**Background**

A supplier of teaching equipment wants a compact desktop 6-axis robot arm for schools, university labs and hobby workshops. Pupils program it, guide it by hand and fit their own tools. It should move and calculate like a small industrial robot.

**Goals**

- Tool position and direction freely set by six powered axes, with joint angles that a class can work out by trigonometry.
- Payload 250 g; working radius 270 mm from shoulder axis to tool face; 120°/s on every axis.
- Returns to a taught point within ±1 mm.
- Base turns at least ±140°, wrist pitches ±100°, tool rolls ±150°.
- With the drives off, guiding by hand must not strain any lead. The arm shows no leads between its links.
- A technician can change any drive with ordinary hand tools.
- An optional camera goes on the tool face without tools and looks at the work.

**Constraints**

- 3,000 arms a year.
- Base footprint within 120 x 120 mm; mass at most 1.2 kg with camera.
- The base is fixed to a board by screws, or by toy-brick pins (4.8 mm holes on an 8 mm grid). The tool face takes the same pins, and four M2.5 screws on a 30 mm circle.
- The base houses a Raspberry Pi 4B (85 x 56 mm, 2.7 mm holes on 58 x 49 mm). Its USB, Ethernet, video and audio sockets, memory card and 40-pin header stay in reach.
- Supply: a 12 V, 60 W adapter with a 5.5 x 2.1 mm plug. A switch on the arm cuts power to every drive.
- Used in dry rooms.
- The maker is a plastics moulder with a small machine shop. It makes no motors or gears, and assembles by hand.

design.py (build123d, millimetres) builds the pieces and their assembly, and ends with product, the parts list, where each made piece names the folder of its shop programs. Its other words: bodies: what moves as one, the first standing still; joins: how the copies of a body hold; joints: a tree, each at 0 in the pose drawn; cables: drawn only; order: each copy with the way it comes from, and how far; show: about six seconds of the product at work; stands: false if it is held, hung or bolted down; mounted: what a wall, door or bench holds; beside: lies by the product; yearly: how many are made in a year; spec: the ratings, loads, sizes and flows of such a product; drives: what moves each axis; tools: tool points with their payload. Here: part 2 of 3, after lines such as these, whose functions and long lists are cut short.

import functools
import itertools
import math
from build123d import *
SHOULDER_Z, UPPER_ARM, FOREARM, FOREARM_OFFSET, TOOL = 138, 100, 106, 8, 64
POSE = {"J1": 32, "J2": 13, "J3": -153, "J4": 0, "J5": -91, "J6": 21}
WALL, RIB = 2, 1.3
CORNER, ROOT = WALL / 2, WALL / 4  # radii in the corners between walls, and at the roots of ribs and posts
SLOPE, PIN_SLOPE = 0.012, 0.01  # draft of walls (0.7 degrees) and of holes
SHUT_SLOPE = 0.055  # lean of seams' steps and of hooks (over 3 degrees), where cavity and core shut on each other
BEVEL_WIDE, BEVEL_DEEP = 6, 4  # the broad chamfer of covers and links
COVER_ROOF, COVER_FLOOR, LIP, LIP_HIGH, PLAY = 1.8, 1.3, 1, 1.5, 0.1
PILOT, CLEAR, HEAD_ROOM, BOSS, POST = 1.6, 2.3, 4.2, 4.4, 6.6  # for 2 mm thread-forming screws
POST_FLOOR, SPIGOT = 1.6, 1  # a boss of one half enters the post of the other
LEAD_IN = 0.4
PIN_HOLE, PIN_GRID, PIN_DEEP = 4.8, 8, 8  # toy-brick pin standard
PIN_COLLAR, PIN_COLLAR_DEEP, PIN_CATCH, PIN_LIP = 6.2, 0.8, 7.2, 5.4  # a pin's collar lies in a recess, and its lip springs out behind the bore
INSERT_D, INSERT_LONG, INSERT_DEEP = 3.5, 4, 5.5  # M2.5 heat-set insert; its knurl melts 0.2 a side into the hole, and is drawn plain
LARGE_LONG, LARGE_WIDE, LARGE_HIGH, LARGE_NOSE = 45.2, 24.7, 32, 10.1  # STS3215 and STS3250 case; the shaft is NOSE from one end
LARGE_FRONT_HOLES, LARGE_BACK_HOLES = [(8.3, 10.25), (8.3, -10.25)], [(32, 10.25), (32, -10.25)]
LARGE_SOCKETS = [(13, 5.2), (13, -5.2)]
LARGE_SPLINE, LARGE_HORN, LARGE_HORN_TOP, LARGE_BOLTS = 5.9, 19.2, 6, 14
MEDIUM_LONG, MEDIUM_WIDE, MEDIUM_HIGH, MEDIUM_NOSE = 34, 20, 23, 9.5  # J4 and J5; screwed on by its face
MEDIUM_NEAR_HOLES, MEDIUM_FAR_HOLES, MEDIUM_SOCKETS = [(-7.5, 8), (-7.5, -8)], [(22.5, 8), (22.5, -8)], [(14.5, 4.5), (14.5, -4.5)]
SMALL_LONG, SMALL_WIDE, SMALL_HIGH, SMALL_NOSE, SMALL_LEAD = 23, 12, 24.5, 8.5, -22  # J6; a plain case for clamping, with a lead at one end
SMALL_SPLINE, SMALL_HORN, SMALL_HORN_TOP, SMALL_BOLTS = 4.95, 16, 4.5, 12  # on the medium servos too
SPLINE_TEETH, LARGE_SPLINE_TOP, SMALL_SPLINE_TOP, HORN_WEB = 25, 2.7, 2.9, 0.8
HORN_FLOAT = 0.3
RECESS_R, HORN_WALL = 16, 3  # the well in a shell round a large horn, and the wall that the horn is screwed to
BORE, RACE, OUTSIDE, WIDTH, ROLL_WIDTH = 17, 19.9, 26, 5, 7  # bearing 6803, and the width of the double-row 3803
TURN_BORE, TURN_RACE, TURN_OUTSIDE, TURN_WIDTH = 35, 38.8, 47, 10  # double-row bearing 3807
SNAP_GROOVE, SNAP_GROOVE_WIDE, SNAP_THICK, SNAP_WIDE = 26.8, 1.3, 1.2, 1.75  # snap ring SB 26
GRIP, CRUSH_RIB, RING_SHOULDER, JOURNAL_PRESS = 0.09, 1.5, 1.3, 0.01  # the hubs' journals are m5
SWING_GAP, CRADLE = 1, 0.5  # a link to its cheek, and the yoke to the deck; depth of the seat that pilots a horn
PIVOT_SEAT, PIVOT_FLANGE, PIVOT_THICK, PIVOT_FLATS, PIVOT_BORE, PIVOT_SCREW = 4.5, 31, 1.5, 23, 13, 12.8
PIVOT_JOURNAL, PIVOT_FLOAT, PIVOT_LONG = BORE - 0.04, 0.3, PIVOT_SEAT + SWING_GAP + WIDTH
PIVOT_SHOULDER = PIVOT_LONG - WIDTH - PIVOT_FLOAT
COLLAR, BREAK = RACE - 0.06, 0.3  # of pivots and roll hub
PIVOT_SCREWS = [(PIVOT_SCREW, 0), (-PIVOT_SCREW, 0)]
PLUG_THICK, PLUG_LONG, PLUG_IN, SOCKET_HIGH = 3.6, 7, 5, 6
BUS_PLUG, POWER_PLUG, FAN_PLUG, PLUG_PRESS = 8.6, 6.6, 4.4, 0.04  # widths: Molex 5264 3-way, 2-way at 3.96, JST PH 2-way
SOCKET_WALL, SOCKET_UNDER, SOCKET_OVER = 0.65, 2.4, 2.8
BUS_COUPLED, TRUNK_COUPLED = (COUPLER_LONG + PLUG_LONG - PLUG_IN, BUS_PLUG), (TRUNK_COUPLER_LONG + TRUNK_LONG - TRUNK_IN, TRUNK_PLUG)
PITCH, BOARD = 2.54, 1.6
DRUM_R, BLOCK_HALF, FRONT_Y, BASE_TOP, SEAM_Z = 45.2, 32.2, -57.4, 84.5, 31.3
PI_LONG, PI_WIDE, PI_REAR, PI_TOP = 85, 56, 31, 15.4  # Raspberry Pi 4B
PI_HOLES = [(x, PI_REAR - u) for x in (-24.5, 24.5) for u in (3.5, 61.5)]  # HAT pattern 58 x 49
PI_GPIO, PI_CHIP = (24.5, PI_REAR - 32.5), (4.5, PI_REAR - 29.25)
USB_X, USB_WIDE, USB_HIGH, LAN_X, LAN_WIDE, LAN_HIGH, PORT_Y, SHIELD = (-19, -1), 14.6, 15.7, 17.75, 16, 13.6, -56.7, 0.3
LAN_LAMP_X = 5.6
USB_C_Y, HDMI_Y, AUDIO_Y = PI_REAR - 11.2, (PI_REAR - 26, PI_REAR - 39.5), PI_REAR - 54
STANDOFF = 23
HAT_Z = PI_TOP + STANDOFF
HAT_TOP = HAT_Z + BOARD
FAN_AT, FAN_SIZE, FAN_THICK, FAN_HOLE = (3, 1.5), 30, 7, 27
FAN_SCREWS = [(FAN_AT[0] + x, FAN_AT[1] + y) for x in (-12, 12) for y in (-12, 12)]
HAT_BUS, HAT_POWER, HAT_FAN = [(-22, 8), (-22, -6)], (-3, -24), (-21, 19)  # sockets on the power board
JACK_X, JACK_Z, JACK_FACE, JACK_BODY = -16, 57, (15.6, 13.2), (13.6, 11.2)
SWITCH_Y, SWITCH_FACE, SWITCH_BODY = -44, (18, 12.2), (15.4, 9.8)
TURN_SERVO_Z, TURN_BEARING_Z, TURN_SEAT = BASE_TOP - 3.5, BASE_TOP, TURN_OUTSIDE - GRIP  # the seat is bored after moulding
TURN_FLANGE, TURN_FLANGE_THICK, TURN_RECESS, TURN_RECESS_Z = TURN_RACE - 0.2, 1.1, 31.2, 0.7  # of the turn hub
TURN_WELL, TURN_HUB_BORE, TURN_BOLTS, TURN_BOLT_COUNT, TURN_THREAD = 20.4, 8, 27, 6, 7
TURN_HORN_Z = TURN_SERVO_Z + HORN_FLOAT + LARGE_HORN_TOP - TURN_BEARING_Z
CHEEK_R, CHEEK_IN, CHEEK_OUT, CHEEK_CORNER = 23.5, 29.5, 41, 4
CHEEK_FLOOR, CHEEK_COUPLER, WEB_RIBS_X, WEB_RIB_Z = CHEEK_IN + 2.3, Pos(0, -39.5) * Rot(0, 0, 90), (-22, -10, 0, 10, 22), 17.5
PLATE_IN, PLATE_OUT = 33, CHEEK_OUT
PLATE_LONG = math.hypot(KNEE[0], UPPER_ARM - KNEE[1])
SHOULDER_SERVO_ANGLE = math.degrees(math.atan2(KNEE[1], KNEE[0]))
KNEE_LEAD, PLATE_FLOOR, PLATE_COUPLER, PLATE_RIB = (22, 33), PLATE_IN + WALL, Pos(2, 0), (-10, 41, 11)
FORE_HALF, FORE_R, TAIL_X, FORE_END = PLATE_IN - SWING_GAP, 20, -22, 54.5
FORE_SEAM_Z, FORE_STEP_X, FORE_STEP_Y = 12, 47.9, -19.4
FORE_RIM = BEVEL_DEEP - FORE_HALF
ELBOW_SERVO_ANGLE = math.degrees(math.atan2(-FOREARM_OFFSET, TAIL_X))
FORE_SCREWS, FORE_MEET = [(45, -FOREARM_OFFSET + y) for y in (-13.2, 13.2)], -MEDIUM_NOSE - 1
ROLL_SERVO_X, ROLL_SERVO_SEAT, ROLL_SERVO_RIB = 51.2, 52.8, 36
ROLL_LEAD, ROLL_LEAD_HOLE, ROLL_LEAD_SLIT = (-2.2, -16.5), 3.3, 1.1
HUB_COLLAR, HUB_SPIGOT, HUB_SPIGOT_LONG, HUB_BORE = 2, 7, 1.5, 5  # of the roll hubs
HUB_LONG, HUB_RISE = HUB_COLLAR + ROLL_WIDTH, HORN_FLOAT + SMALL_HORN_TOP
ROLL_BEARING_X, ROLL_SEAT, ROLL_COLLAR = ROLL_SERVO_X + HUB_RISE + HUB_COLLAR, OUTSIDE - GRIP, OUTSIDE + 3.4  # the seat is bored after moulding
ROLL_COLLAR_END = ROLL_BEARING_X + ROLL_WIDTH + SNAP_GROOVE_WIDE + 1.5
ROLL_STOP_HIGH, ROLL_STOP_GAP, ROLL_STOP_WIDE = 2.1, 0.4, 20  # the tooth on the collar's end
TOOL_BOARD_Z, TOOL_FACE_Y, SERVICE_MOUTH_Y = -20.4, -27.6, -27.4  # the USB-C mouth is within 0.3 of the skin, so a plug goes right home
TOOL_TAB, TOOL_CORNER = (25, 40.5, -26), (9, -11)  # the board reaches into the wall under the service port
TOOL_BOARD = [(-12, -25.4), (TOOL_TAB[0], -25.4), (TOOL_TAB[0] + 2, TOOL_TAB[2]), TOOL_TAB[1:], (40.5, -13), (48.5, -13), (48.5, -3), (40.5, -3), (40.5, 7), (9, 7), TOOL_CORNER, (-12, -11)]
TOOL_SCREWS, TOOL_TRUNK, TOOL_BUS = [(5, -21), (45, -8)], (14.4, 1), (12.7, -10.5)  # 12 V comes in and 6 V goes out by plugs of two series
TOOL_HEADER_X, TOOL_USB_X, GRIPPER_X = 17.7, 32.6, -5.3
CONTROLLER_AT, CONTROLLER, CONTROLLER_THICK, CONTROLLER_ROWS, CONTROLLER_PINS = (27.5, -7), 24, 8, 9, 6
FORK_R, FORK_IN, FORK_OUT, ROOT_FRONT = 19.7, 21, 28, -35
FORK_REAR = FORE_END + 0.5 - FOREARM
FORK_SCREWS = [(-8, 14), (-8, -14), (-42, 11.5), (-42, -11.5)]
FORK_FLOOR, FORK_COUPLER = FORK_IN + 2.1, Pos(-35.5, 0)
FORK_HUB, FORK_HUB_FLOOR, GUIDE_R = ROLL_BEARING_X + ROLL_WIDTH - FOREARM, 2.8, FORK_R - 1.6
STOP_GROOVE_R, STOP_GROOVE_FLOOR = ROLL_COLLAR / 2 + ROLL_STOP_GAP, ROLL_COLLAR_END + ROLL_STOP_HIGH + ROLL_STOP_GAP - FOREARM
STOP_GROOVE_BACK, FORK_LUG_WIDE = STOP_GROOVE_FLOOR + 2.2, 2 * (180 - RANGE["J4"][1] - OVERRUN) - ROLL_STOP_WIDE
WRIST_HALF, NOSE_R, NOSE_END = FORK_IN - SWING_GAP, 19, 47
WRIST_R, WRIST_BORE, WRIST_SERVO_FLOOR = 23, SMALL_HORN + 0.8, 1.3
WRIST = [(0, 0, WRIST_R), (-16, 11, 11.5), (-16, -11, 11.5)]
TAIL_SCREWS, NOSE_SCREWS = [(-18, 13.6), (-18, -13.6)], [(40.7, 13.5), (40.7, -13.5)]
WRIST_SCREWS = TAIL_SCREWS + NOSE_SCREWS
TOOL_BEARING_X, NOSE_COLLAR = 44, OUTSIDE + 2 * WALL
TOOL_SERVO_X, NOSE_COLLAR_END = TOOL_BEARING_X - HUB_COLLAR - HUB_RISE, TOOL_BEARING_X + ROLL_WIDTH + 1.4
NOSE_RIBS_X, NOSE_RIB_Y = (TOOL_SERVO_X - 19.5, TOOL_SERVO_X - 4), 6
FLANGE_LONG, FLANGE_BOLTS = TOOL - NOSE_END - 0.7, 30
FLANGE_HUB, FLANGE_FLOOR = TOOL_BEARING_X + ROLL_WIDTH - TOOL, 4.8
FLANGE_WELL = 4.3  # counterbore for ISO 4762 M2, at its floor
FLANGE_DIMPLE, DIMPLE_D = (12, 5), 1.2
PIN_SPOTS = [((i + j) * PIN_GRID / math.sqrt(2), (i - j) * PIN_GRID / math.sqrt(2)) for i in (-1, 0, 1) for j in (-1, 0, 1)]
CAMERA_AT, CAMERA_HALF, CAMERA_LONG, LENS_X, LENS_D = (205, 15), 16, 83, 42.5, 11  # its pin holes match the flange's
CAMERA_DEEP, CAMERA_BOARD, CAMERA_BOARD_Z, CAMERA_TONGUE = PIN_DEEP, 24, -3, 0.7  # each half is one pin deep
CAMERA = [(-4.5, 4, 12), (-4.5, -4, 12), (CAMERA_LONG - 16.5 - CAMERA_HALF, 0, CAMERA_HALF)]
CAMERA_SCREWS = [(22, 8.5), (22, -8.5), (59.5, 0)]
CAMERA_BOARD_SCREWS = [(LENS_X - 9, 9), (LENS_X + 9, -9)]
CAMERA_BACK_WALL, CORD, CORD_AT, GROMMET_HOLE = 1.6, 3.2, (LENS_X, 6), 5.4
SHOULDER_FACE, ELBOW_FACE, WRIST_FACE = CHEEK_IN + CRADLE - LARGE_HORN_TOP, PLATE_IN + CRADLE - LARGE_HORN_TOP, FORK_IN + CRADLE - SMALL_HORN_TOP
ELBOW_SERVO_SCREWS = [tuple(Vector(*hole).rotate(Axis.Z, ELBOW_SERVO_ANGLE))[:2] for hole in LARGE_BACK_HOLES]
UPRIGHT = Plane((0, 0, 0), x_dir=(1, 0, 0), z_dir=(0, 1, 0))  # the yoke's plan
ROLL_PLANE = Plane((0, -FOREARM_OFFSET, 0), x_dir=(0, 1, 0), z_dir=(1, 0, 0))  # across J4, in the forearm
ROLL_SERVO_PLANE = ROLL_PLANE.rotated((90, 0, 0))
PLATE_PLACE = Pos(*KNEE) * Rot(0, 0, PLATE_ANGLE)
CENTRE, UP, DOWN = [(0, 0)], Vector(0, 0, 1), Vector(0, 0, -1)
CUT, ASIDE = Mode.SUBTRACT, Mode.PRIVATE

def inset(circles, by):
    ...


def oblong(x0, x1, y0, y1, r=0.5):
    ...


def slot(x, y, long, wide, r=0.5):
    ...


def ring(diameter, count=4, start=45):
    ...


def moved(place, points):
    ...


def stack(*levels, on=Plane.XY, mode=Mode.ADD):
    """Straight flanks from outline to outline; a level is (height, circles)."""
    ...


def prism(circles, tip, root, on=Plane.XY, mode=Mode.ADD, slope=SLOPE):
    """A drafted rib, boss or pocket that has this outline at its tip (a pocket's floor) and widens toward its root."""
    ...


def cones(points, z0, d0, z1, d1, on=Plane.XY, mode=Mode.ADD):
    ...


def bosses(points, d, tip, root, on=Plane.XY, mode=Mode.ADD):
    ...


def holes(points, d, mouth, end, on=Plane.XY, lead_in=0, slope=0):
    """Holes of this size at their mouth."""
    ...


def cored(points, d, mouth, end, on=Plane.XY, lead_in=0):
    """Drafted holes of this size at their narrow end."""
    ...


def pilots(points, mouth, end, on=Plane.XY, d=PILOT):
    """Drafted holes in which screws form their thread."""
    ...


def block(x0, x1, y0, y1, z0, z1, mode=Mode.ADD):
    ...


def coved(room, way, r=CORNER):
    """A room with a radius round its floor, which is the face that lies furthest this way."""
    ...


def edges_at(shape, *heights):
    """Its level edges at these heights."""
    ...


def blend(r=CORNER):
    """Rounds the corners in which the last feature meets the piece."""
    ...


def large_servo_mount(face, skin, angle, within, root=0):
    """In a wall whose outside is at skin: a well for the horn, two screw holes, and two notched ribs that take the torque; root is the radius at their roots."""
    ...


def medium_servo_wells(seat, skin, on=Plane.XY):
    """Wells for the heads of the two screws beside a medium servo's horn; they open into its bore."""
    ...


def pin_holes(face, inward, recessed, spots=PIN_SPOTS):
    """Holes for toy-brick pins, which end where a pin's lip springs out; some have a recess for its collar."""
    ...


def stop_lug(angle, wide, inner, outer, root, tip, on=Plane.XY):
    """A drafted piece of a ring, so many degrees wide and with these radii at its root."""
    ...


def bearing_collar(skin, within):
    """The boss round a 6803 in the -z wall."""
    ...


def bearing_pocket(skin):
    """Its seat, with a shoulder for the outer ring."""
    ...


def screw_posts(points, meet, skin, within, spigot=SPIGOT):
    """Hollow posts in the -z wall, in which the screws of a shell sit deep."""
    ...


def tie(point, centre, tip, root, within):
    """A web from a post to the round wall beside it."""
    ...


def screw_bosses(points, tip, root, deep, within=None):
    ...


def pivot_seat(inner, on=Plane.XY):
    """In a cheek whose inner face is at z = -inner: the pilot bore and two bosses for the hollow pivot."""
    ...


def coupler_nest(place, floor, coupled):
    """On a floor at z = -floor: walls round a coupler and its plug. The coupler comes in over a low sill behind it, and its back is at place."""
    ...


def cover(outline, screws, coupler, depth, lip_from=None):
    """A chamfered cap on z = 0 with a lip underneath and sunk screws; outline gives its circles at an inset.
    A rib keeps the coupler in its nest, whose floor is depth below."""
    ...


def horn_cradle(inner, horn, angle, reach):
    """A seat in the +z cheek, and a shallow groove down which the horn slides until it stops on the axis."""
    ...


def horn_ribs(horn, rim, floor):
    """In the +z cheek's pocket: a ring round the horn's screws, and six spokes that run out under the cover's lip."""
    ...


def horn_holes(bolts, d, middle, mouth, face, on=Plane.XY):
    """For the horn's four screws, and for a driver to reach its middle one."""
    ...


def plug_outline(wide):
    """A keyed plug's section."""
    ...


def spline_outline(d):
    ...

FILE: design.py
# ================================================================ forearm
def fore_form(*levels):
    """Elbow barrel and box together; a level is (z, inset, inset of the front end)."""
    def box(by, end):
        x, half = FORE_END - end - 0.6, FORE_R - by - 0.6
        return [(TAIL_X, -FOREARM_OFFSET, FORE_R - by), (x, -FOREARM_OFFSET - half, 0.6), (x, -FOREARM_OFFSET + half, 0.6)]
    forms = stack(*[(z, box(by, end)) for z, by, end in levels], mode=ASIDE), stack(*[(z, [(0, 0, FORE_R - by)]) for z, by, end in levels], mode=ASIDE)
    whole = forms[0] + forms[1]
    return whole.fillet(CORNER, new_edges(*forms, combined=whole))  # sharp creases beside the barrel would be notches


@functools.cache
def fore_skin():
    return fore_form((-FORE_HALF, BEVEL_WIDE, 0.1), (FORE_RIM, 0.55, 0), (FORE_SEAM_Z, 0, 0), (-FORE_RIM, 0.2, 0), (FORE_HALF, BEVEL_WIDE, 0.1))


def fore_room(mouth, knee, floor, front):
    """The hollow in a shell, rounded in its corners; a level is (z, inset), and front holds the front end's inset at mouth and floor."""
    def rounded(*centres):
        form = stack(*[(z, [(*centre, FORE_R - by) for centre in centres]) for z, by in (mouth, knee, floor)], mode=ASIDE)
        return form.fillet(CORNER, edges_at(form, knee[0]))
    box = rounded((TAIL_X, -FOREARM_OFFSET), (FORE_END, -FOREARM_OFFSET))
    box &= stack(*[(z, oblong(-60, FORE_END - end, -40, 40)) for (z, _), end in zip((mouth, floor), front)], mode=ASIDE)
    return box.fillet(0.6, box.faces().sort_by(Axis.X)[-1].edges() - edges_at(box, mouth[0])) + rounded(*CENTRE)


def fore_body_room(by=WALL):
    return fore_room((FORE_RIM - 1, by + 0.2), (-FORE_RIM - by / 2, by + 0.75), (FORE_HALF - by, BEVEL_WIDE + by / 2), (by, by + 0.6))


def fore_cover_room(by=WALL):
    return fore_room((FORE_SEAM_Z + 1, by), (FORE_RIM + by / 2, by + 0.65), (by - FORE_HALF, BEVEL_WIDE + by / 2), (by, by + 0.7))


def fore_cover_zone():
    """Where the cover's tall wall takes the place of the body's."""
    return prism(oblong(-60, FORE_STEP_X, FORE_STEP_Y, 40), FORE_SEAM_Z, FORE_RIM - 1, mode=ASIDE, slope=SHUT_SLOPE)


def tool_windows():
    """For the header, the service port and the gripper's socket, cut along y."""
    windows = [
        oblong(TOOL_HEADER_X - 9.3, TOOL_USB_X, TOOL_BOARD_Z - PITCH - 0.3, TOOL_BOARD_Z + 0.2, 0.3),
        slot(TOOL_USB_X, TOOL_BOARD_Z - 1.2, 9.6, 4.6, 0.8),
        slot(GRIPPER_X, TOOL_BOARD_Z + BOARD + 5, 10.6, 10.6),
    ]
    return [prism(w, FORE_R + FOREARM_OFFSET - 3.2, 50, Plane.XZ, ASIDE, PIN_SLOPE) for w in windows]


def roll_windows():
    """For the J4 horn, the servo's screws and the lead, cut along x. The wires are laid in through a slit, and their hole keeps them inside the fork's rim."""
    (y, z), back, front = ROLL_LEAD, ROLL_SERVO_X - 0.5, FORE_END + 20
    slit = prism(oblong(y - ROLL_LEAD_SLIT / 2, y + ROLL_LEAD_SLIT / 2, FORE_RIM - 1, z, 0.2), FORE_END - 3, front, ROLL_PLANE, ASIDE, PIN_SLOPE)
    lead = bosses([ROLL_LEAD], ROLL_LEAD_HOLE, FORE_END - 3, front, ROLL_PLANE, ASIDE)
    horn = bosses(CENTRE, SMALL_HORN + 1, back, front, ROLL_PLANE, ASIDE) + medium_servo_wells(ROLL_SERVO_SEAT, front, ROLL_SERVO_PLANE)
    screws = cones(MEDIUM_NEAR_HOLES + MEDIUM_FAR_HOLES, back, CLEAR, ROLL_SERVO_SEAT, CLEAR, ROLL_SERVO_PLANE, ASIDE)
    return [horn + screws + bosses(MEDIUM_FAR_HOLES, HEAD_ROOM, ROLL_SERVO_SEAT, front, ROLL_SERVO_PLANE, ASIDE), lead + slit]


@functools.cache
def make_forearm_body():
    within, y, servo_end = fore_body_room(1), -FOREARM_OFFSET, MEDIUM_LONG - MEDIUM_NOSE
    with BuildPart() as part:
        add(fore_skin() - fore_body_room() - fore_cover_zone())
        block(-60, 70, -40, 40, FORE_RIM, -40, CUT)
        large_servo_mount(ELBOW_FACE, FORE_HALF, ELBOW_SERVO_ANGLE, within)
        # the J4 servo stands on end in a notched rib, and is screwed to two rails on the front wall
        add(prism(slot(ROLL_SERVO_RIB, y, RIB, 60, 0.3), servo_end - 5, FORE_HALF, mode=ASIDE) & within)
        prism(slot(ROLL_SERVO_RIB, y, 4, MEDIUM_WIDE + 2 * PLAY), servo_end + PLAY, servo_end - 6, mode=CUT)
        for _, across in MEDIUM_NEAR_HOLES:
            pad = prism(oblong(ROLL_SERVO_X + 0.5, FORE_END, y + across - 2.7, y + across + 2.7, 0.3), -MEDIUM_NOSE - 1, FORE_HALF, mode=ASIDE)
            add((pad + block(ROLL_SERVO_X, FORE_END, y + across - RIB / 2, y + across + RIB / 2, -MEDIUM_NOSE - 1, FORE_HALF, ASIDE)) & within)
        # the cover's screws go into two pillars, which webs tie to the front wall
        for x, pillar_y in FORE_SCREWS:
            web = prism(oblong(x, FORE_END, pillar_y - 0.6, pillar_y + 0.6, 0.3), FORE_MEET + 1, FORE_HALF, mode=ASIDE, slope=PIN_SLOPE)
            add((cones([(x, pillar_y)], FORE_MEET, BOSS - 0.4, FORE_HALF, BOSS + 0.4, mode=ASIDE) + web) & within)
        pilots(FORE_SCREWS, FORE_MEET, FORE_MEET + 10)
        # the J4 bearing sits between a shoulder and a snap ring, in a collar that reaches into the fork
        bosses(CENTRE, ROLL_COLLAR, ROLL_COLLAR_END, FORE_END - 0.5, ROLL_PLANE)
        cored(CENTRE, OUTSIDE - 2 * RING_SHOULDER, ROLL_BEARING_X, FORE_END, ROLL_PLANE)
        holes(CENTRE, ROLL_SEAT, ROLL_COLLAR_END, ROLL_BEARING_X, ROLL_PLANE, BREAK)
        holes(CENTRE, SNAP_GROOVE, ROLL_BEARING_X + ROLL_WIDTH, ROLL_BEARING_X + ROLL_WIDTH + SNAP_GROOVE_WIDE, ROLL_PLANE)
        # a tooth on the collar's end stops J4
        stop_lug(0, ROLL_STOP_WIDE, ROLL_SEAT / 2 + BREAK, ROLL_COLLAR / 2, ROLL_COLLAR_END, ROLL_COLLAR_END + ROLL_STOP_HIGH, ROLL_PLANE)
        # a groove for the tool board's tab
        prism(inset(oblong(*TOOL_TAB, TOOL_TAB[2] + 3), -2 * PLAY), TOOL_BOARD_Z + BOARD + 3 * PLAY, FORE_RIM - 1, mode=CUT)
        add([*tool_windows(), *roll_windows()], mode=CUT)
    return part.part


@functools.cache
def make_forearm_cover():
    within = fore_cover_room(1)
    servo_back = ELBOW_FACE - LARGE_HIGH
    with BuildPart() as part:
        add((fore_skin() - fore_cover_room()) & (fore_cover_zone() + block(-60, 70, -40, 40, FORE_RIM, -40, ASIDE)))
        bearing_collar(-FORE_HALF, within)
        bearing_pocket(-FORE_HALF)
        # the front posts are braced to each other under the board, and to the wall
        (x, low), (_, high) = FORE_SCREWS
        for y0, y1, tip in ((low, high, TOOL_BOARD_Z - 0.5), (high, FORE_R, FORE_MEET - 0.5)):
            add(prism(oblong(x - RIB / 2, x + RIB / 2, y0, y1, 0.3), tip, -FORE_HALF, mode=ASIDE) & within)
        screw_posts(FORE_SCREWS, FORE_MEET, -FORE_HALF, within, 0)
        tie(ELBOW_SERVO_SCREWS[1], (TAIL_X, -FOREARM_OFFSET), servo_back - 0.5, -FORE_HALF, within)
        screw_posts(ELBOW_SERVO_SCREWS, servo_back, -FORE_HALF, within, 0)
        screw_bosses(TOOL_SCREWS, TOOL_BOARD_Z, -FORE_HALF, 9, within)
        prism(slot(*CONTROLLER_AT, CONTROLLER + 0.6, CONTROLLER + 0.6, 3), FORE_RIM + 2, -FORE_HALF - 1, mode=CUT)
    return part.part


@functools.cache
def make_tool_board():
    with BuildPart() as part:
        with BuildSketch() as sketch:
            Polygon(*TOOL_BOARD, align=None)
            fillet(sketch.vertices(), 1)
        extrude(amount=BOARD)
        holes(TOOL_SCREWS, 2.2, 0, BOARD)
    return part.part


# ================================================================ fork, wrist and flange
def fork_cheek(by, r=0.6):
    """The chamfer runs out at the root, where only the wall is inset."""
    rear = FORK_REAR + (0.1 if by == BEVEL_WIDE else min(by, 3.5))
    half = FORK_R - by - SLOPE * rear
    return [(rear + r, r - half, r), (0, 0, FORK_R - by), (rear + r, half - r, r)]


def fork_pocket(side):
    return coved(stack((side * FORK_FLOOR, fork_cheek(WALL + 0.1, 1.1)), (side * (FORK_OUT + 1), fork_cheek(WALL, 1.1)), mode=ASIDE), side * DOWN)

def fork_chamber():
    return prism(slot(0, 0, 2 * GUIDE_R, 2 * FORK_IN - 0.4, 3), ROOT_FRONT - 2.2, FORK_REAR - 1, Plane.YZ, ASIDE)


def fork_gap():
    gap = lambda x: oblong(-40, 40, -FORK_IN - PIN_SLOPE * x, FORK_IN + PIN_SLOPE * x, 2)
    return coved(stack((ROOT_FRONT, gap(ROOT_FRONT)), (FORK_R + 1, gap(FORK_R + 1)), on=Plane.YZ, mode=ASIDE), (-1, 0, 0))


def fork_lead_window():
    return prism(oblong(ROOT_FRONT - 11, ROOT_FRONT - 2, -7, 7, 0.8), 2 - GUIDE_R, -FORK_IN - 3, mode=ASIDE)


@functools.cache
def make_wrist_fork():
    seat = FORK_HUB + FORK_HUB_FLOOR
    with BuildPart() as part:
        stack((-FORK_OUT, fork_cheek(0)), (FORK_OUT, fork_cheek(0)))
        add(fork_gap(), mode=CUT)
        # the root is hollow; the lead's loop rolls between the collar of the J4 bearing and a round wall
        guide = [prism(outline, FORK_REAR - 2, ROOT_FRONT, Plane.YZ, ASIDE) for outline in ([(0, 0, GUIDE_R + 1.1)], slot(0, 0, 60, 20))]
        add(fork_chamber() - guide, mode=CUT)
        cored(CENTRE, 2 * GUIDE_R, FORK_REAR, ROOT_FRONT - 2.2, Plane.YZ, LEAD_IN)
        # the floor steps forward round a groove, in which the forearm's tooth runs
        cones(CENTRE, ROOT_FRONT, 2 * GUIDE_R, STOP_GROOVE_BACK, 2 * (STOP_GROOVE_R + WALL - 0.5), Plane.YZ)
        bosses(CENTRE, 2 * STOP_GROOVE_R, STOP_GROOVE_FLOOR, FORK_HUB, Plane.YZ, CUT)
        # its boss is piloted on the roll hub, and clamps the inner ring
        cones(CENTRE, FORK_HUB, COLLAR, ROOT_FRONT, COLLAR + 3, Plane.YZ)
        blend()
        # a lug across the groove, on the side away from the tooth when J4 is at zero, meets it
        stop_lug(180, FORK_LUG_WIDE, COLLAR / 2, STOP_GROOVE_R + 0.5, STOP_GROOVE_FLOOR, STOP_GROOVE_FLOOR - ROLL_STOP_HIGH, Plane.YZ)
        bosses(CENTRE, SMALL_BOLTS + 4.4, seat, STOP_GROOVE_BACK + 1, Plane.YZ, CUT)
        holes(CENTRE, HUB_SPIGOT + 2 * PLAY, FORK_HUB, seat, Plane.YZ, BREAK)
        holes(ring(SMALL_BOLTS), CLEAR, FORK_HUB, seat, Plane.YZ)
        add([fork_pocket(1) - horn_ribs(SMALL_HORN + 2, FORK_OUT, FORK_FLOOR), fork_pocket(-1)], mode=CUT)
        for side in (1, -1):
            for ends in zip(FORK_SCREWS[:2], FORK_SCREWS[2:]):
                prism([(*end, RIB / 2) for end in ends], side * (FORK_OUT - 0.5), side * (FORK_IN + 2))
            screw_bosses(FORK_SCREWS, side * FORK_OUT, side * (FORK_IN + 2), 5.5)
        bosses(CENTRE, SMALL_HORN + 3, FORK_IN + CRADLE + WALL, FORK_IN + 2)
        horn_cradle(FORK_IN, SMALL_HORN, 0, FORK_R + 2)
        horn_holes(SMALL_BOLTS, 2.2, 5, FORK_IN + 4, FORK_IN)
        pivot_seat(FORK_IN)
        coupler_nest(FORK_COUPLER, FORK_FLOOR, BUS_COUPLED)
        add(fork_lead_window(), mode=CUT)
    return part.part


@functools.cache
def make_fork_cover():
    with BuildPart() as part:
        cover(fork_cheek, FORK_SCREWS, FORK_COUPLER, FORK_OUT - FORK_FLOOR)
    return part.part


def wrist_form(side, by):
    """Half of the wrist's barrel and nose, or of what lies a distance inside them."""
    levels = [(-by / 2, inset(WRIST, by)), (WRIST_HALF - 2.2 - by / 2, inset(WRIST, by + 0.25)), (WRIST_HALF - by, inset(WRIST, 3 + by / 2))]
    barrel = stack(*[(side * z, c) for z, c in levels], mode=ASIDE)
    nose = cones(CENTRE, 0, 2 * (NOSE_R - by), NOSE_END + 1, 2 * (NOSE_R - by), Plane.YZ, ASIDE)
    end = prism(oblong(-9, NOSE_END - by - 0.15, -30, 30), side * WRIST_HALF, -side * by / 2, mode=ASIDE)
    return barrel + (nose & end)


def nose_cells(side):
    """The nine hollows between the nose's ribs, rounded in every corner. The rear three end on the barrel's floor, the others on the nose's bore."""
    floor = WRIST_HALF - WALL
    half = RIB / 2 + SLOPE * floor
    bore = cones(CENTRE, 0, 2 * (NOSE_R - WALL), TOOL, 2 * (NOSE_R - WALL), Plane.YZ, ASIDE)
    for x0, x1 in itertools.pairwise((0, *NOSE_RIBS_X, NOSE_END)):
        for y0, y1 in itertools.pairwise((-WRIST_R, -NOSE_RIB_Y, NOSE_RIB_Y, WRIST_R)):
            cell = prism(oblong(x0 + half, x1 - half, y0 + half, y1 - half, 0.8), side * floor, -side, mode=ASIDE)
            if x0:
                cell &= bore
                yield cell.fillet(ROOT, cell.faces().filter_by(GeomType.CYLINDER).edges() - edges_at(cell, -side))
            else:
                yield coved(cell, side * UP, ROOT)


def wrist_half(side):
    add(wrist_form(side, 0))
    # the nose ends in a collar for the J6 bearing, which the flange's skirt hides
    collar = cones(CENTRE, NOSE_END - 1, NOSE_COLLAR, TOOL, NOSE_COLLAR, Plane.YZ, ASIDE)
    add(collar & prism(oblong(0, NOSE_COLLAR_END, -30, 30), side * NOSE_COLLAR / 2, 0, mode=ASIDE))
    fillet(edges(Select.NEW).filter_by(lambda edge: edge.length > NOSE_COLLAR), CORNER)
    room = wrist_form(side, WALL) & prism(oblong(-40, TOOL_BEARING_X - RIB - 0.1, -30, 30), side * WRIST_HALF, -side * WALL, mode=ASIDE)
    add(room.fillet(CORNER, [room.faces().sort_by(Axis.X)[-1].edges().sort_by(SortBy.LENGTH)[-1], *edges_at(room, side * (WRIST_HALF - 2.2 - WALL / 2))]), mode=CUT)


def nose_ribs(side):
    # notched ribs clamp the J6 servo near both ends, and stop it both ways
    back = TOOL_SERVO_X - SMALL_HIGH
    ribs = prism(oblong(back - 1.8, TOOL_SERVO_X + 1.5, -30, 30), 0, side * WRIST_HALF, mode=ASIDE) & wrist_form(side, 1)
    case = prism(oblong(back, TOOL_SERVO_X, GRIP / 2 - SMALL_NOSE, SMALL_LONG - SMALL_NOSE - GRIP / 2, 0.2), side * (SMALL_WIDE - GRIP) / 2, -side, mode=ASIDE, slope=PIN_SLOPE)
    add(ribs - list(nose_cells(side)) - case - block(0, TOOL, -NOSE_RIB_Y - 2, NOSE_RIB_Y + 2, -side, side * 2.5, ASIDE))


def nose_seat(side):
    """Half of the seat in which the wrist's screws clamp the J6 bearing, between two shoulders."""
    holes(CENTRE, OUTSIDE - 2 * RING_SHOULDER, TOOL, TOOL_BEARING_X - RIB - 0.2, Plane.YZ)
    seat = cones(CENTRE, 0, ROLL_SEAT, TOOL, ROLL_SEAT, Plane.YZ, ASIDE)
    add(seat & prism(oblong(TOOL_BEARING_X, TOOL_BEARING_X + ROLL_WIDTH, -30, 30), side * OUTSIDE / 2, -side, mode=ASIDE, slope=PIN_SLOPE), mode=CUT)


WRIST_SERVO_PLANE = Plane(Rot(0, 0, 180))


@functools.cache
def make_wrist_drive_half():
    face, within, (tail, _) = WRIST_FACE, wrist_form(1, 1), TAIL_SCREWS[0]
    with BuildPart() as part:
        wrist_half(1)
        nose_ribs(1)
        # the J5 servo is screwed on beside its horn, and a notched rib takes its torque
        bosses(CENTRE, 2 * RECESS_R - 4, face, WRIST_HALF - 1)
        add(prism(slot(tail, 0, RIB, 60, 0.3), face - 8, WRIST_HALF, mode=ASIDE) & within)
        prism(slot(tail, 0, 4, MEDIUM_WIDE - GRIP), face, face - 9, mode=CUT)
        cored(CENTRE, WRIST_BORE, WRIST_HALF, face)
        add(medium_servo_wells(face + WRIST_SERVO_FLOOR, WRIST_HALF, WRIST_SERVO_PLANE), mode=CUT)
        holes(MEDIUM_NEAR_HOLES, CLEAR, face, WRIST_HALF, WRIST_SERVO_PLANE)
        for x, y in NOSE_SCREWS:
            add(prism(oblong(x, TOOL_BEARING_X, y - RIB / 2, y + RIB / 2, 0.3), 0, WRIST_HALF, mode=ASIDE) & within)
        screw_bosses(WRIST_SCREWS, -SPIGOT, WRIST_HALF, 9, within + cones(WRIST_SCREWS, -2, 6, 0, 6, mode=ASIDE))
        nose_seat(1)
    return part.part


@functools.cache
def make_wrist_pivot_half():
    within = wrist_form(-1, 1)
    with BuildPart() as part:
        wrist_half(-1)
        bearing_collar(-WRIST_HALF, within)
        nose_ribs(-1)
        # a rib stands under the J5 servo's tail
        add(prism(slot(MEDIUM_NOSE - MEDIUM_LONG + 2.5, 0, RIB, MEDIUM_WIDE - 4, 0.3), WRIST_FACE - MEDIUM_HIGH, -WRIST_HALF, mode=ASIDE) & within)
        bearing_pocket(-WRIST_HALF)
        for x, y in NOSE_SCREWS:
            tie((x + 0.5, y), (x + 0.5, 0), 0, -WRIST_HALF, within)
        screw_posts(WRIST_SCREWS, -SPIGOT, -WRIST_HALF, within)
        nose_seat(-1)
    return part.part


@functools.cache
def make_tool_flange():
    """Its face is z = 0: toy-brick pin holes, and M2.5 inserts on a 30 circle."""
    inserts, outer, screws = ring(FLANGE_BOLTS), ring(2 * PIN_GRID * math.sqrt(2), start=0), ring(SMALL_BOLTS, start=0)
    with BuildPart() as part:
        bosses(CENTRE, 2 * NOSE_R - 0.4, 0, -FLANGE_LONG)
        fillet(part.edges().sort_by(Axis.Z)[-1], 0.8)
        # cored from behind round a boss, which is piloted on the roll hub and clamps the inner ring
        bosses(CENTRE, 2 * (NOSE_R - WALL), -WALL, -FLANGE_LONG - 1, mode=CUT)
        bosses(CENTRE, 22.6, -PIN_CATCH, -1)
        bosses(outer, 7, -PIN_CATCH, -1)
        for point, inner in zip(inserts, ring(20)):
            prism([(*inner, 2), (*point, 3.1)], -PIN_CATCH, -1)
        bosses(CENTRE, COLLAR, FLANGE_HUB, -PIN_CATCH)
        holes(CENTRE, HUB_SPIGOT + 2 * PLAY, FLANGE_HUB, FLANGE_HUB + HUB_SPIGOT_LONG + 2 * PLAY, lead_in=BREAK)
        pin_holes(0, -1, [spot for spot in PIN_SPOTS if any(spot)])
        cored(PIN_SPOTS, PIN_LIP, FLANGE_HUB, -PIN_CATCH)
        cored(screws, FLANGE_WELL, 0, FLANGE_HUB + FLANGE_FLOOR)
        for screw_at, pin_at in zip(screws, outer):  # no knife edge is left between well and recess
            prism([(*screw_at, 1.2), (*pin_at, 1.2)], -PIN_COLLAR_DEEP, 1, mode=CUT)
        cored(screws, 2.2, FLANGE_HUB, FLANGE_HUB + FLANGE_FLOOR)
        holes(inserts, INSERT_D, 0, -INSERT_DEEP, slope=PIN_SLOPE)
        cored(inserts, 2.7, -PIN_CATCH, -INSERT_DEEP)
        holes([FLANGE_DIMPLE], DIMPLE_D, 0, -0.4)
    return part.part


# ================================================================ turned pieces
@functools.cache
def make_pivot():
    """A hollow stub axle for a 6803, with the underside of its flange on z = 0."""
    r, pilot, journal, shoulder, end = PIVOT_BORE / 2, COLLAR / 2, PIVOT_JOURNAL / 2, PIVOT_SHOULDER, PIVOT_LONG
    with BuildPart() as part:
        with BuildSketch(Plane.XZ):
            Polygon((r + LEAD_IN, -PIVOT_THICK), (PIVOT_FLANGE / 2, -PIVOT_THICK), (PIVOT_FLANGE / 2, 0), (pilot, 0), (pilot, shoulder - BREAK), (pilot - BREAK, shoulder),
                    (journal, shoulder), (journal, end - LEAD_IN), (journal - LEAD_IN, end), (r + LEAD_IN, end), (r, end - LEAD_IN), (r, LEAD_IN - PIVOT_THICK), align=None)
        revolve(axis=Axis.Z)
        block(-20, 20, -PIVOT_FLATS / 2, PIVOT_FLATS / 2, -9, 19, Mode.INTERSECT)
        holes(PIVOT_SCREWS, CLEAR, -PIVOT_THICK, 0)
    return part.part


@functools.cache
def make_roll_hub():
    """Carries the fork in the J4 bearing, and the flange in the J6 bearing; the horn lies on z = 0."""
    r, journal, collar, spigot, end = HUB_BORE / 2, (BORE + JOURNAL_PRESS) / 2, COLLAR / 2, HUB_SPIGOT / 2, HUB_LONG + HUB_SPIGOT_LONG
    with BuildPart() as part:
        with BuildSketch(Plane.XZ):
            Polygon((r, 0), (collar - BREAK, 0), (collar, BREAK), (collar, HUB_COLLAR), (journal, HUB_COLLAR), (journal, HUB_LONG - LEAD_IN), (journal - LEAD_IN, HUB_LONG),
                    (spigot, HUB_LONG), (spigot, end - BREAK), (spigot - BREAK, end), (r, end), align=None)
        revolve(axis=Axis.Z)
        holes(ring(SMALL_BOLTS), CLEAR, 0, HUB_LONG)
    return part.part


@functools.cache
def make_turn_hub():
    """Carries the yoke in the J1 bearing, which stands on its flange at z = 0. A recess clears the servo's screws."""
    r, journal, flange, recess, pocket, well = [d / 2 for d in (TURN_HUB_BORE, TURN_BORE + JOURNAL_PRESS, TURN_FLANGE, TURN_RECESS, LARGE_HORN + 2 * PLAY, TURN_WELL)]
    foot, floor, top = -TURN_FLANGE_THICK, TURN_HORN_Z + HORN_WALL, TURN_WIDTH
    with BuildPart() as part:
        with BuildSketch(Plane.XZ):
            Polygon((r, TURN_HORN_Z), (pocket, TURN_HORN_Z), (pocket, TURN_RECESS_Z + BREAK), (pocket + BREAK, TURN_RECESS_Z), (recess, TURN_RECESS_Z), (recess, foot), (flange, foot), (flange, 0),
                    (journal, 0), (journal, top - LEAD_IN), (journal - LEAD_IN, top), (well + LEAD_IN, top), (well, top - LEAD_IN), (well, floor), (r, floor), align=None)
        revolve(axis=Axis.Z)
        holes(ring(LARGE_BOLTS), 3.2, floor, TURN_HORN_Z)
        holes(ring(TURN_BOLTS, TURN_BOLT_COUNT, 0), 2.5, top, top - TURN_THREAD)
        holes(ring(TURN_BOLTS, TURN_BOLT_COUNT, 0), 2.05, top, TURN_RECESS_Z)
    return part.part


# ================================================================ camera
def camera_half(side, wall):
    """A shell with its rim on z = 0 and a block of pin holes; the pins' lips spring out between the two blocks."""
    face = side * CAMERA_DEEP
    with BuildPart() as half:
        stack((0, CAMERA), (face, inset(CAMERA, SLOPE * CAMERA_DEEP)))
        fillet(half.edges().group_by(Axis.Z)[-1 if side > 0 else 0], 1)
        add(coved(prism(inset(CAMERA, WALL + 0.1), face - side * wall, -side, mode=ASIDE), side * UP), mode=CUT)
        prism([(x, y, 3.6) for x, y in ring(2 * PIN_GRID * math.sqrt(2), start=0)], face - side * PIN_CATCH, face - side)
        bosses(ring(PIN_GRID * math.sqrt(2), start=0), 3.8, face - side * wall, 0, mode=CUT)
        pin_holes(face, -side, PIN_SPOTS)
        holes(PIN_SPOTS, PIN_LIP, 0, face - side * PIN_CATCH)
    return half.part


@functools.cache
def make_camera_case():
    with BuildPart() as part:
        add(camera_half(1, WALL))
        prism(inset(CAMERA, LIP - PLAY), CAMERA_DEEP - PIN_CATCH, -1, mode=CUT)
        cored([(LENS_X, 0)], LENS_D, CAMERA_DEEP - WALL - 1, CAMERA_DEEP)
        cones([(LENS_X, 0)], CAMERA_DEEP, LENS_D + 1.2, CAMERA_DEEP - 0.7, LENS_D - 0.2, mode=CUT)
        screw_bosses(CAMERA_SCREWS, 0, CAMERA_DEEP - 1, CAMERA_DEEP - WALL)
        screw_bosses(CAMERA_BOARD_SCREWS, CAMERA_BOARD_Z + BOARD, CAMERA_DEEP - 1, 7)
    return part.part


@functools.cache
def make_camera_back():
    """This half lies on the flange, so that the lens looks at the work."""
    with BuildPart() as part:
        add(camera_half(-1, CAMERA_BACK_WALL))
        add(prism(inset(CAMERA, LIP), CAMERA_TONGUE, 0, mode=ASIDE) - prism(inset(CAMERA, WALL - PLAY), -1, 1, mode=ASIDE))
        bosses(CAMERA_SCREWS, POST, 0, 1 - CAMERA_DEEP)
        bosses(CAMERA_SCREWS, HEAD_ROOM, -POST_FLOOR, -CAMERA_DEEP - 1, mode=CUT)
        holes(CAMERA_SCREWS, CLEAR, 0, -POST_FLOOR)
        holes([CORD_AT], GROMMET_HOLE, -CAMERA_DEEP, CAMERA_BACK_WALL - CAMERA_DEEP)
    return part.part


# ================================================================ bought units, by their outsides
def make_large_servo(hole):
    """The case, with its output face on z = 0."""
    with BuildPart() as part:
        prism(oblong(-LARGE_NOSE, LARGE_LONG - LARGE_NOSE, -LARGE_WIDE / 2, LARGE_WIDE / 2, 2.5), 0, -LARGE_HIGH, slope=0)
        prism(oblong(19.5, 33, -7, 7, 1), 1.4, -1, slope=0)
        prism(oblong(18, 26, -7, 7, 1), -1, -LARGE_HIGH - 1.6, slope=0)
        cones(CENTRE, -LARGE_HIGH, 6, -LARGE_HIGH - 2.5, 6)
        holes(CENTRE, LARGE_SPLINE + 0.06, 0, -10)
        holes(LARGE_FRONT_HOLES, hole, 0, -7)
        holes(LARGE_BACK_HOLES, hole, -LARGE_HIGH, 8 - LARGE_HIGH)
        for place in large_sockets():
            extrude(place * plug_outline(BUS_PLUG), PLUG_IN, mode=CUT)
    return part.part


def large_sockets():
    return [Pos(x, y, PLUG_IN - LARGE_HIGH) * Rot(180, 0, 90) for x, y in LARGE_SOCKETS]


def make_medium_servo():
    with BuildPart() as part:
        prism(oblong(-MEDIUM_NOSE, MEDIUM_LONG - MEDIUM_NOSE, -MEDIUM_WIDE / 2, MEDIUM_WIDE / 2, 1.5), 0, -MEDIUM_HIGH, slope=0)
        holes(CENTRE, SMALL_SPLINE + 0.06, 0, -8)
        holes(MEDIUM_NEAR_HOLES + MEDIUM_FAR_HOLES, PILOT, 0, -7)
        for place in medium_sockets():
            extrude(place * plug_outline(BUS_PLUG), PLUG_IN, mode=CUT)
    return part.part


def medium_sockets():
    return [Pos(x, y, PLUG_IN - MEDIUM_HIGH) * Rot(180, 0, 0) for x, y in MEDIUM_SOCKETS]


def make_small_servo():
    with BuildPart() as part:
        prism(oblong(-SMALL_NOSE, SMALL_LONG - SMALL_NOSE, -SMALL_WIDE / 2, SMALL_WIDE / 2, 1), 0, -SMALL_HIGH, slope=0)
        holes(CENTRE, SMALL_SPLINE + 0.06, 0, -8)
    return part.part


def make_servo_shaft(d, top, deep, thread):
    """The output, with its 25-tooth spline."""
    with BuildPart() as part:
        cones(CENTRE, 0.4, d, -deep, d)
        extrude(Pos(0, 0, 0.4) * spline_outline(d), top - 0.4, dir=(0, 0, 1))
        holes(CENTRE, thread, top, -5)
    return part.part


def make_horn(d, top, spline, spline_top, bolts, thread, head):
    with BuildPart() as part:
        cones(CENTRE, top, d, top - thread - 0.3, d)
        chamfer(part.edges().sort_by(Axis.Z)[-1], 0.3)
        cones(CENTRE, 0.5, spline + 3, top, spline + 3)
        extrude(spline_outline(spline), spline_top, dir=(0, 0, 1), mode=CUT)
        holes(CENTRE, head, top, spline_top + HORN_WEB)
        holes(CENTRE, thread + 0.2, top, 0)
        holes(ring(bolts), thread, top, 0)
    return part.part


def make_ring(bore, outside, width):
    with BuildPart() as part:
        cones(CENTRE, 0, outside, width, outside)
        holes(CENTRE, bore, 0, width)
        chamfer(part.edges().filter_by(GeomType.CIRCLE), 0.2)
    return part.part


def make_snap_ring():
    """As it sits in its groove; free, it is 0.4 larger."""
    with BuildPart() as part:
        cones(CENTRE, 0, SNAP_GROOVE, SNAP_THICK, SNAP_GROOVE)
        holes(CENTRE, SNAP_GROOVE - 2 * SNAP_WIDE, 0, SNAP_THICK)
        block(0, SNAP_GROOVE, -2.5, 2.5, 0, SNAP_THICK, CUT)
    return part.part


def make_plug(wide, long=PLUG_LONG):
    with BuildPart() as part:
        extrude(plug_outline(wide + PLUG_PRESS), long)
        block(-wide / 2 - 0.5, wide / 2 + 0.5, -PLUG_THICK / 2, PLUG_THICK / 2, long - 1, long)
    return part.part


def make_socket(wide, high=SOCKET_HIGH, deep=PLUG_IN):
    with BuildPart() as part:
        block(-wide / 2 - SOCKET_WALL, wide / 2 + SOCKET_WALL, -SOCKET_UNDER, SOCKET_OVER, 0, high)
        extrude(Pos(0, 0, high - deep) * plug_outline(wide), deep, mode=CUT)
    return part.part


def make_grommet():
    """Its groove lies on z = 0, and its bore grips the lead."""
    bore, neck, rim, wall = CORD / 2, GROMMET_HOLE / 2, GROMMET_HOLE / 2 + 0.7, CAMERA_BACK_WALL
    with BuildPart() as part:
        with BuildSketch(Plane.XZ):
            Polygon((bore, -1.2), (rim, -1.2), (rim + 0.6, 0), (neck, 0), (neck, wall), (rim, wall), (neck - 0.2, wall + 2), (bore, wall + 2), align=None)
        revolve(axis=Axis.Z)
    return part.part


def make_header(columns, rows, high, deep=6):
    """Female, at 2.54, with its mouths up."""
    with BuildPart() as part:
        Box(columns * PITCH + 0.4, rows * PITCH, high, align=(Align.CENTER, Align.CENTER, Align.MIN))
        with Locations((0, 0, high - deep / 2)), GridLocations(PITCH, PITCH, columns, rows):
            Box(1, 1, deep, mode=CUT)
    return part.part


def make_computer():
    """Raspberry Pi 4B, with the top of its board on z = 0."""
    left = -PI_WIDE / 2
    with BuildPart() as part:
        prism(oblong(left, -left, PI_REAR - PI_LONG, PI_REAR, 3), 0, -BOARD, slope=0)
        holes(PI_HOLES, 2.7, 0, -BOARD)
        with Locations((*PI_CHIP, 1.2)):
            Box(15, 15, 2.4)
        block(-3, 12, -19, -9, 0, 1)
        block(8, 20.5, 13, 24, 0, 1.6)
        block(-5.5, 5.5, PI_REAR - 12, PI_REAR + 2.5, -BOARD, -BOARD - 1.4)
        with Locations((*PI_GPIO, 1.25)):
            Box(2 * PITCH, 20 * PITCH, 2.5)
        with Locations((*PI_GPIO, 5.25)), GridLocations(PITCH, PITCH, 2, 20):
            Box(0.64, 0.64, 6)
        for y, wide in [(USB_C_Y, 9), (HDMI_Y[0], 6.6), (HDMI_Y[1], 6.6)]:
            prism(slot(y, 1.6, wide, 3.2, 1), left - 1.3, left + 6, Plane.YZ, slope=0)
            prism(slot(y, 1.7, wide - 0.7, 2.2, 0.8), left - 1.3, left + 4, Plane.YZ, CUT, 0)
        block(left, left + 12, AUDIO_Y - 3.5, AUDIO_Y + 3.5, 0, 6)
        cones([(AUDIO_Y, 3)], left, 5.8, left - 2.5, 5.8, Plane.YZ)
        holes([(AUDIO_Y, 3)], 3.6, left - 2.5, left + 10, Plane.YZ)
    return part.part


def make_usb_socket():
    """Two USB-A sockets, one over the other, with their mouths on y = 0."""
    with BuildPart() as part:
        block(-USB_WIDE / 2, USB_WIDE / 2, 0, 17, 0, USB_HIGH)
        for z in (3.6, 12.1):
            block(-6.3, 6.3, 0, 9, z - 2.8, z + 2.8, CUT)
    return part.part


def make_usb_tongue():
    with BuildPart() as part:
        block(-5.5, 5.5, 0.8, 9, 0, 1.8)
    return part.part


def lan_mouth(deep):
    """RJ45, with its latch downward."""
    for half, floor in ((5.9, 3.6), (3.1, 2), (2, 0.8)):
        block(-half, half, 0, deep, floor, 11.2, CUT)
    for side in (1, -1):
        add(Pos(side * LAN_LAMP_X, 0) * make_lan_lamp(), mode=CUT)


def make_lan_lamp():
    return block(-1.4, 1.4, 0, 2, 0.9, 2.7, ASIDE)


def make_lan_socket():
    with BuildPart() as part:
        block(SHIELD - LAN_WIDE / 2, LAN_WIDE / 2 - SHIELD, SHIELD, 21 - SHIELD, 0, LAN_HIGH - SHIELD)
        lan_mouth(14)
    return part.part


def make_lan_shield():
    with BuildPart() as part:
        block(-LAN_WIDE / 2, LAN_WIDE / 2, 0, 21, 0, LAN_HIGH)
        block(SHIELD - LAN_WIDE / 2, LAN_WIDE / 2 - SHIELD, SHIELD, 21 - SHIELD, 0, LAN_HIGH - SHIELD, CUT)
        lan_mouth(1)
    return part.part


def make_heat_sink():
    with BuildPart() as part:
        block(-7, 7, -7, 7, 0, 8)
        with Locations((0, 0, 5)), GridLocations(2.6, 0, 5, 1):
            Box(1.6, 14, 6, mode=CUT)
    return part.part


def make_fan():
    """Frame and rotor as one"""
    with BuildPart() as part:
        prism(slot(0, 0, FAN_SIZE, FAN_SIZE, 3), 0, FAN_THICK, slope=0)
        holes(CENTRE, FAN_SIZE - 2, 0, FAN_THICK)
        holes(moved(Pos(-FAN_AT[0], -FAN_AT[1]), FAN_SCREWS), 2, 0, FAN_THICK)
        cones(CENTRE, 0, 14, FAN_THICK - 0.5, 14)
        with Locations((0, 0, 0.5)):
            Box(FAN_SIZE - 1, 1.5, 1)
            Box(1.5, FAN_SIZE - 1, 1)
        with Locations((0, 0, 3.8)), PolarLocations(10, 7):
            Box(7, 6.5, 0.6, rotation=(35, 0, 0))
    return part.part


def make_standoff():
    with BuildPart() as part:
        with BuildSketch():
            RegularPolygon(2.25, 6, major_radius=False)
        extrude(amount=STANDOFF)
        cones(CENTRE, 0, 2.5, -5, 2.5)
        holes(CENTRE, 2.5, STANDOFF, STANDOFF - 7)
    return part.part


def panel_unit(face, body, proud, deep):
    """A bezel on z = 0, and a body with two barbs that snap in behind the wall."""
    prism(slot(0, 0, *face, 0.5), proud, 0, slope=0)
    prism(slot(0, 0, body[0], body[1], 0.4), -deep, 0, slope=0)
    for side in (1, -1):
        with BuildSketch(Plane.XZ) as barb:
            x = body[0] / 2
            Polygon(*[(side * a, b) for a, b in [(x - 0.1, -WALL - 0.15), (x - 0.1, -7), (x + 0.6, -WALL - 0.7), (x + 0.6, -WALL - 0.15)]][::side], align=None)
        extrude(barb.sketch, 2, both=True)
        block(side * 3.3, side * 3.9, -1.4, 1.4, -deep, -deep - 4)


def make_jack():
    """DC 5.5 x 2.1."""
    with BuildPart() as part:
        panel_unit(JACK_FACE, JACK_BODY, 0.8, 12)
        holes([(2, 0)], 6.3, 0.8, -9)
        cones([(2, 0)], -0.8, 2, -9, 2)
    return part.part


def make_switch():
    with BuildPart() as part:
        panel_unit(SWITCH_FACE, SWITCH_BODY, 1.5, 10)
        block(-6, 6, -3.3, 3.3, 1.5, -2, CUT)
    return part.part


def make_rocker():
    with BuildPart() as part:
        with BuildSketch(Plane.XZ):
            Polygon((-6, -2), (6, -2), (6, 4.2), (0, 2.4), (-6, 1.8), align=None)
        extrude(amount=3.3, both=True)
    return part.part


def make_service_port():
    """USB-C, lying on z = 0 with its mouth on y = 0."""
    with BuildPart() as part:
        prism(slot(0, 1.6, 8.9, 3.2, 1.3), 0, -7.3, Plane.XZ, slope=0)
        prism(slot(0, 1.6, 8.3, 2.6, 1.1), 0, -6.3, Plane.XZ, CUT, 0)
        block(-3.3, 3.3, 1.5, 6.5, 1.25, 1.95)
    return part.part


def make_controller():
    """Its pin rows stand on z = 0, and its face is a button over 5 x 5 lamps."""
    top = FORE_HALF + TOOL_BOARD_Z
    with BuildPart() as part:
        prism(slot(0, 0, CONTROLLER, CONTROLLER, 3), top, top - CONTROLLER_THICK, slope=0)
        for x in (-CONTROLLER_ROWS, CONTROLLER_ROWS):
            block(x - PITCH / 2, x + PITCH / 2, -CONTROLLER_PINS * PITCH / 2, CONTROLLER_PINS * PITCH / 2, 0, top - 1)
        with Locations((0, 0, top)), GridLocations(3.6, 3.6, 5, 5):
            Box(2.4, 2.4, 0.4, mode=CUT)
    return part.part

def make_camera_module():
    """The back of its board is z = 0."""
    top = CAMERA_DEEP - CAMERA_BOARD_Z
    with BuildPart() as part:
        prism(slot(0, 0, CAMERA_BOARD, CAMERA_BOARD, 2), BOARD, 0, slope=0)
        holes(moved(Pos(-LENS_X, 0), CAMERA_BOARD_SCREWS), 2.2, 0, BOARD)
        block(-6, 6, -6, 6, BOARD, 5)
        cones(CENTRE, 5, LENS_D - 0.2, top, LENS_D - 0.2)
        cones(CENTRE, top, 7, top - 1.2, 3, mode=CUT)
    return part.part


def make_usb_plug():
    """The moulded grip, on edge along x."""
    with BuildPart() as part:
        stack((-26, slot(0, 0, 5, 6, 2)), (-18, slot(0, 0, 7, 9, 2)), (-16, slot(0, 0, 8, 14, 2)), (0, slot(0, 0, 8, 14, 2)), on=Plane.YZ)
    return part.part


def make_usb_shell():
    """USB-A."""
    with BuildPart() as part:
        block(0, 12, -2.25, 2.25, -6, 6)
        block(3, 12, -1.95, 0, -5.7, 5.7, CUT)
        for z in (-3, 3):
            block(5, 7, -3, 0, z - 1.2, z + 1.2, CUT)
    return part.part


def screw(d, long, head, high, point, drive):
    """The underside of the head is z = 0."""
    with BuildPart() as part:
        cones(CENTRE, 0, d, point - long, d)
        cones(CENTRE, point - long, d, -long, 0.2 * d if point > d / 2 else d - 2 * point)
        cones(CENTRE, 0, head, high, head)
        chamfer(part.edges().sort_by(Axis.Z)[-1], 0.1 * d if drive == "hex" else 0.3 * d)
        with BuildSketch(Plane.XY.offset(high)):
            if drive == "hex":
                RegularPolygon(0.375 * d, 6, major_radius=False)
            else:
                Rectangle(d, 0.22 * d)
                Rectangle(0.22 * d, d)
        extrude(amount=-0.55 * high, mode=CUT)
    return part.part


def make_tapping_screw(d, long):
    return screw(d, long, 1.9 * d, 0.83 * d, 0.8 * d, "cross")


def make_pan_screw(d, long):
    head, high = {2: (4, 1.6), 2.5: (5, 2.1), 3: (5.6, 2.4)}[d]  # ISO 7045
    return screw(d, long, head, high, 0.12 * d, "cross")


def make_cap_screw(long):
    return screw(2, long, 3.8, 2, 0.24, "hex")  # ISO 4762 M2


def make_insert():
    with BuildPart() as part:
        cones(CENTRE, 0, INSERT_D, -INSERT_LONG, INSERT_D)
        holes(CENTRE, 2.5, 0, -INSERT_LONG)
    return part.part


# ================================================================ where everything sits
ALONG_X, OVER = Location(Plane.YZ), Rot(180, 0, 0)
BASE = Location()
YOKE = Pos(0, 0, SHOULDER_Z) * Rot(0, 0, POSE["J1"] - 90) * Rot(90, 0, 0)
UPPER = YOKE * Rot(0, 0, POSE["J2"])
FORE = UPPER * Pos(0, UPPER_ARM) * Rot(0, 0, 180 + POSE["J3"])
FORK = FORE * Pos(FOREARM, -FOREARM_OFFSET) * Rot(POSE["J4"], 0, 0)
HAND = FORK * Rot(0, 0, POSE["J5"])
FLANGE = HAND * Pos(TOOL, 0, 0) * Rot(POSE["J6"], 0, 0) * ALONG_X
TABLE = YOKE * Location(UPRIGHT)
ELBOW = UPPER * PLATE_PLACE * Pos(PLATE_LONG, 0)
CAMERA_PLACE = Pos(*CAMERA_AT, CAMERA_HALF) * Rot(90, 0, 0)
USB_PLUG_PLACE = Pos(CAMERA_AT[0] + 75, CAMERA_AT[1] + 15, 7)
LEAN = math.degrees(math.atan(SLOPE))
JACK_PLACE = Pos(JACK_X, FRONT_Y + SLOPE * JACK_Z, JACK_Z) * Rot(90 - LEAN, 0, 0)
SWITCH_PLACE = Pos(BLOCK_HALF - SLOPE * JACK_Z, SWITCH_Y, JACK_Z) * Rot(0, -LEAN, 0) * ALONG_X


def spread(frame, points, z, turn=Location()):
    return [frame * Pos(x, y, z) * turn for x, y in points]


LARGE_SERVOS = [Pos(0, 0, TURN_SERVO_Z) * Rot(0, 0, 90), UPPER * Pos(0, 0, SHOULDER_FACE) * Rot(0, 0, SHOULDER_SERVO_ANGLE), FORE * Pos(0, 0, ELBOW_FACE) * Rot(0, 0, ELBOW_SERVO_ANGLE)]
TURN_HUB = TABLE * Pos(0, 0, TURN_BEARING_Z - SHOULDER_Z)
LARGE_HORNS = [TURN_HUB * Pos(0, 0, TURN_HORN_Z - LARGE_HORN_TOP), YOKE * Pos(0, 0, SHOULDER_FACE), UPPER * Pos(0, UPPER_ARM, ELBOW_FACE)]
LARGE_SHAFTS = [LARGE_HORNS[0] * Pos(0, 0, -HORN_FLOAT), *LARGE_HORNS[1:]]
MEDIUM_SERVOS = [FORE * Pos(ROLL_SERVO_X, -FOREARM_OFFSET) * ALONG_X * Rot(0, 0, 90), HAND * Pos(0, 0, WRIST_FACE) * Rot(0, 0, 180)]
SMALL_SERVO = HAND * Pos(TOOL_SERVO_X, 0) * ALONG_X
ROLL_HUBS = [FORK * Pos(FORK_HUB - HUB_LONG, 0) * ALONG_X, FLANGE * Pos(0, 0, FLANGE_HUB - HUB_LONG) * Rot(0, 0, 45)]  # J4, J6
SMALL_HORNS = [ROLL_HUBS[0] * Pos(0, 0, -SMALL_HORN_TOP), FORK * Pos(0, 0, WRIST_FACE), ROLL_HUBS[1] * Pos(0, 0, -SMALL_HORN_TOP)]
SMALL_SHAFTS = [ROLL_HUBS[0] * Pos(0, 0, -HUB_RISE), SMALL_HORNS[1], ROLL_HUBS[1] * Pos(0, 0, -HUB_RISE)]
PIVOTS = [frame * Pos(0, 0, -inner - PIVOT_SEAT) for frame, inner in ((YOKE, CHEEK_IN), (ELBOW, PLATE_IN), (FORK, FORK_IN))]
BEARINGS = [p * Pos(0, 0, PIVOT_LONG - WIDTH) for p in PIVOTS]  # J2, J3, J5
WRIST_BEARINGS = [FORE * Pos(ROLL_BEARING_X, -FOREARM_OFFSET) * ALONG_X, HAND * Pos(TOOL_BEARING_X, 0) * ALONG_X]  # J4, J6
CHEEK_COVERS = [YOKE * turn * Pos(0, 0, CHEEK_OUT) for turn in (BASE, Rot(0, 180, 0))]
SIDE_COVERS = [UPPER * PLATE_PLACE * turn * Pos(0, 0, PLATE_OUT) for turn in (BASE, OVER)]
FORK_COVERS = [FORK * turn * Pos(0, 0, FORK_OUT) for turn in (BASE, OVER)]
TOOL_TOP = TOOL_BOARD_Z + BOARD
BUS_SOCKETS, TRUNK_SOCKETS = zip(spread(BASE, HAT_BUS, HAT_TOP, Rot(0, 0, 90)), spread(FORE, [TOOL_BUS, TOOL_TRUNK], TOOL_TOP, Rot(0, 0, 90)))
POWER_SOCKET, FAN_SOCKET, SEATED = Pos(*HAT_POWER, HAT_TOP), Pos(*HAT_FAN, HAT_Z) * OVER, Pos(0, 0, SOCKET_HIGH - PLUG_IN)
COUPLERS = [frame * Pos(0, 0, -floor - SOCKET_UNDER) * OVER * ALONG_X
            for frame, floor in ((YOKE * CHEEK_COUPLER, CHEEK_FLOOR), (UPPER * PLATE_PLACE * PLATE_COUPLER, PLATE_FLOOR), (FORK * FORK_COUPLER, FORK_FLOOR))]
# Bus plugs: the two board sockets, then J1, J2, J3, J4 out and in, J5 out (the J6 servo's lead) and in, and the fork's coupler
SERVO_PLUGS = [servo * large_sockets()[0] for servo in LARGE_SERVOS] + [servo * socket for servo in MEDIUM_SERVOS for socket in medium_sockets()]
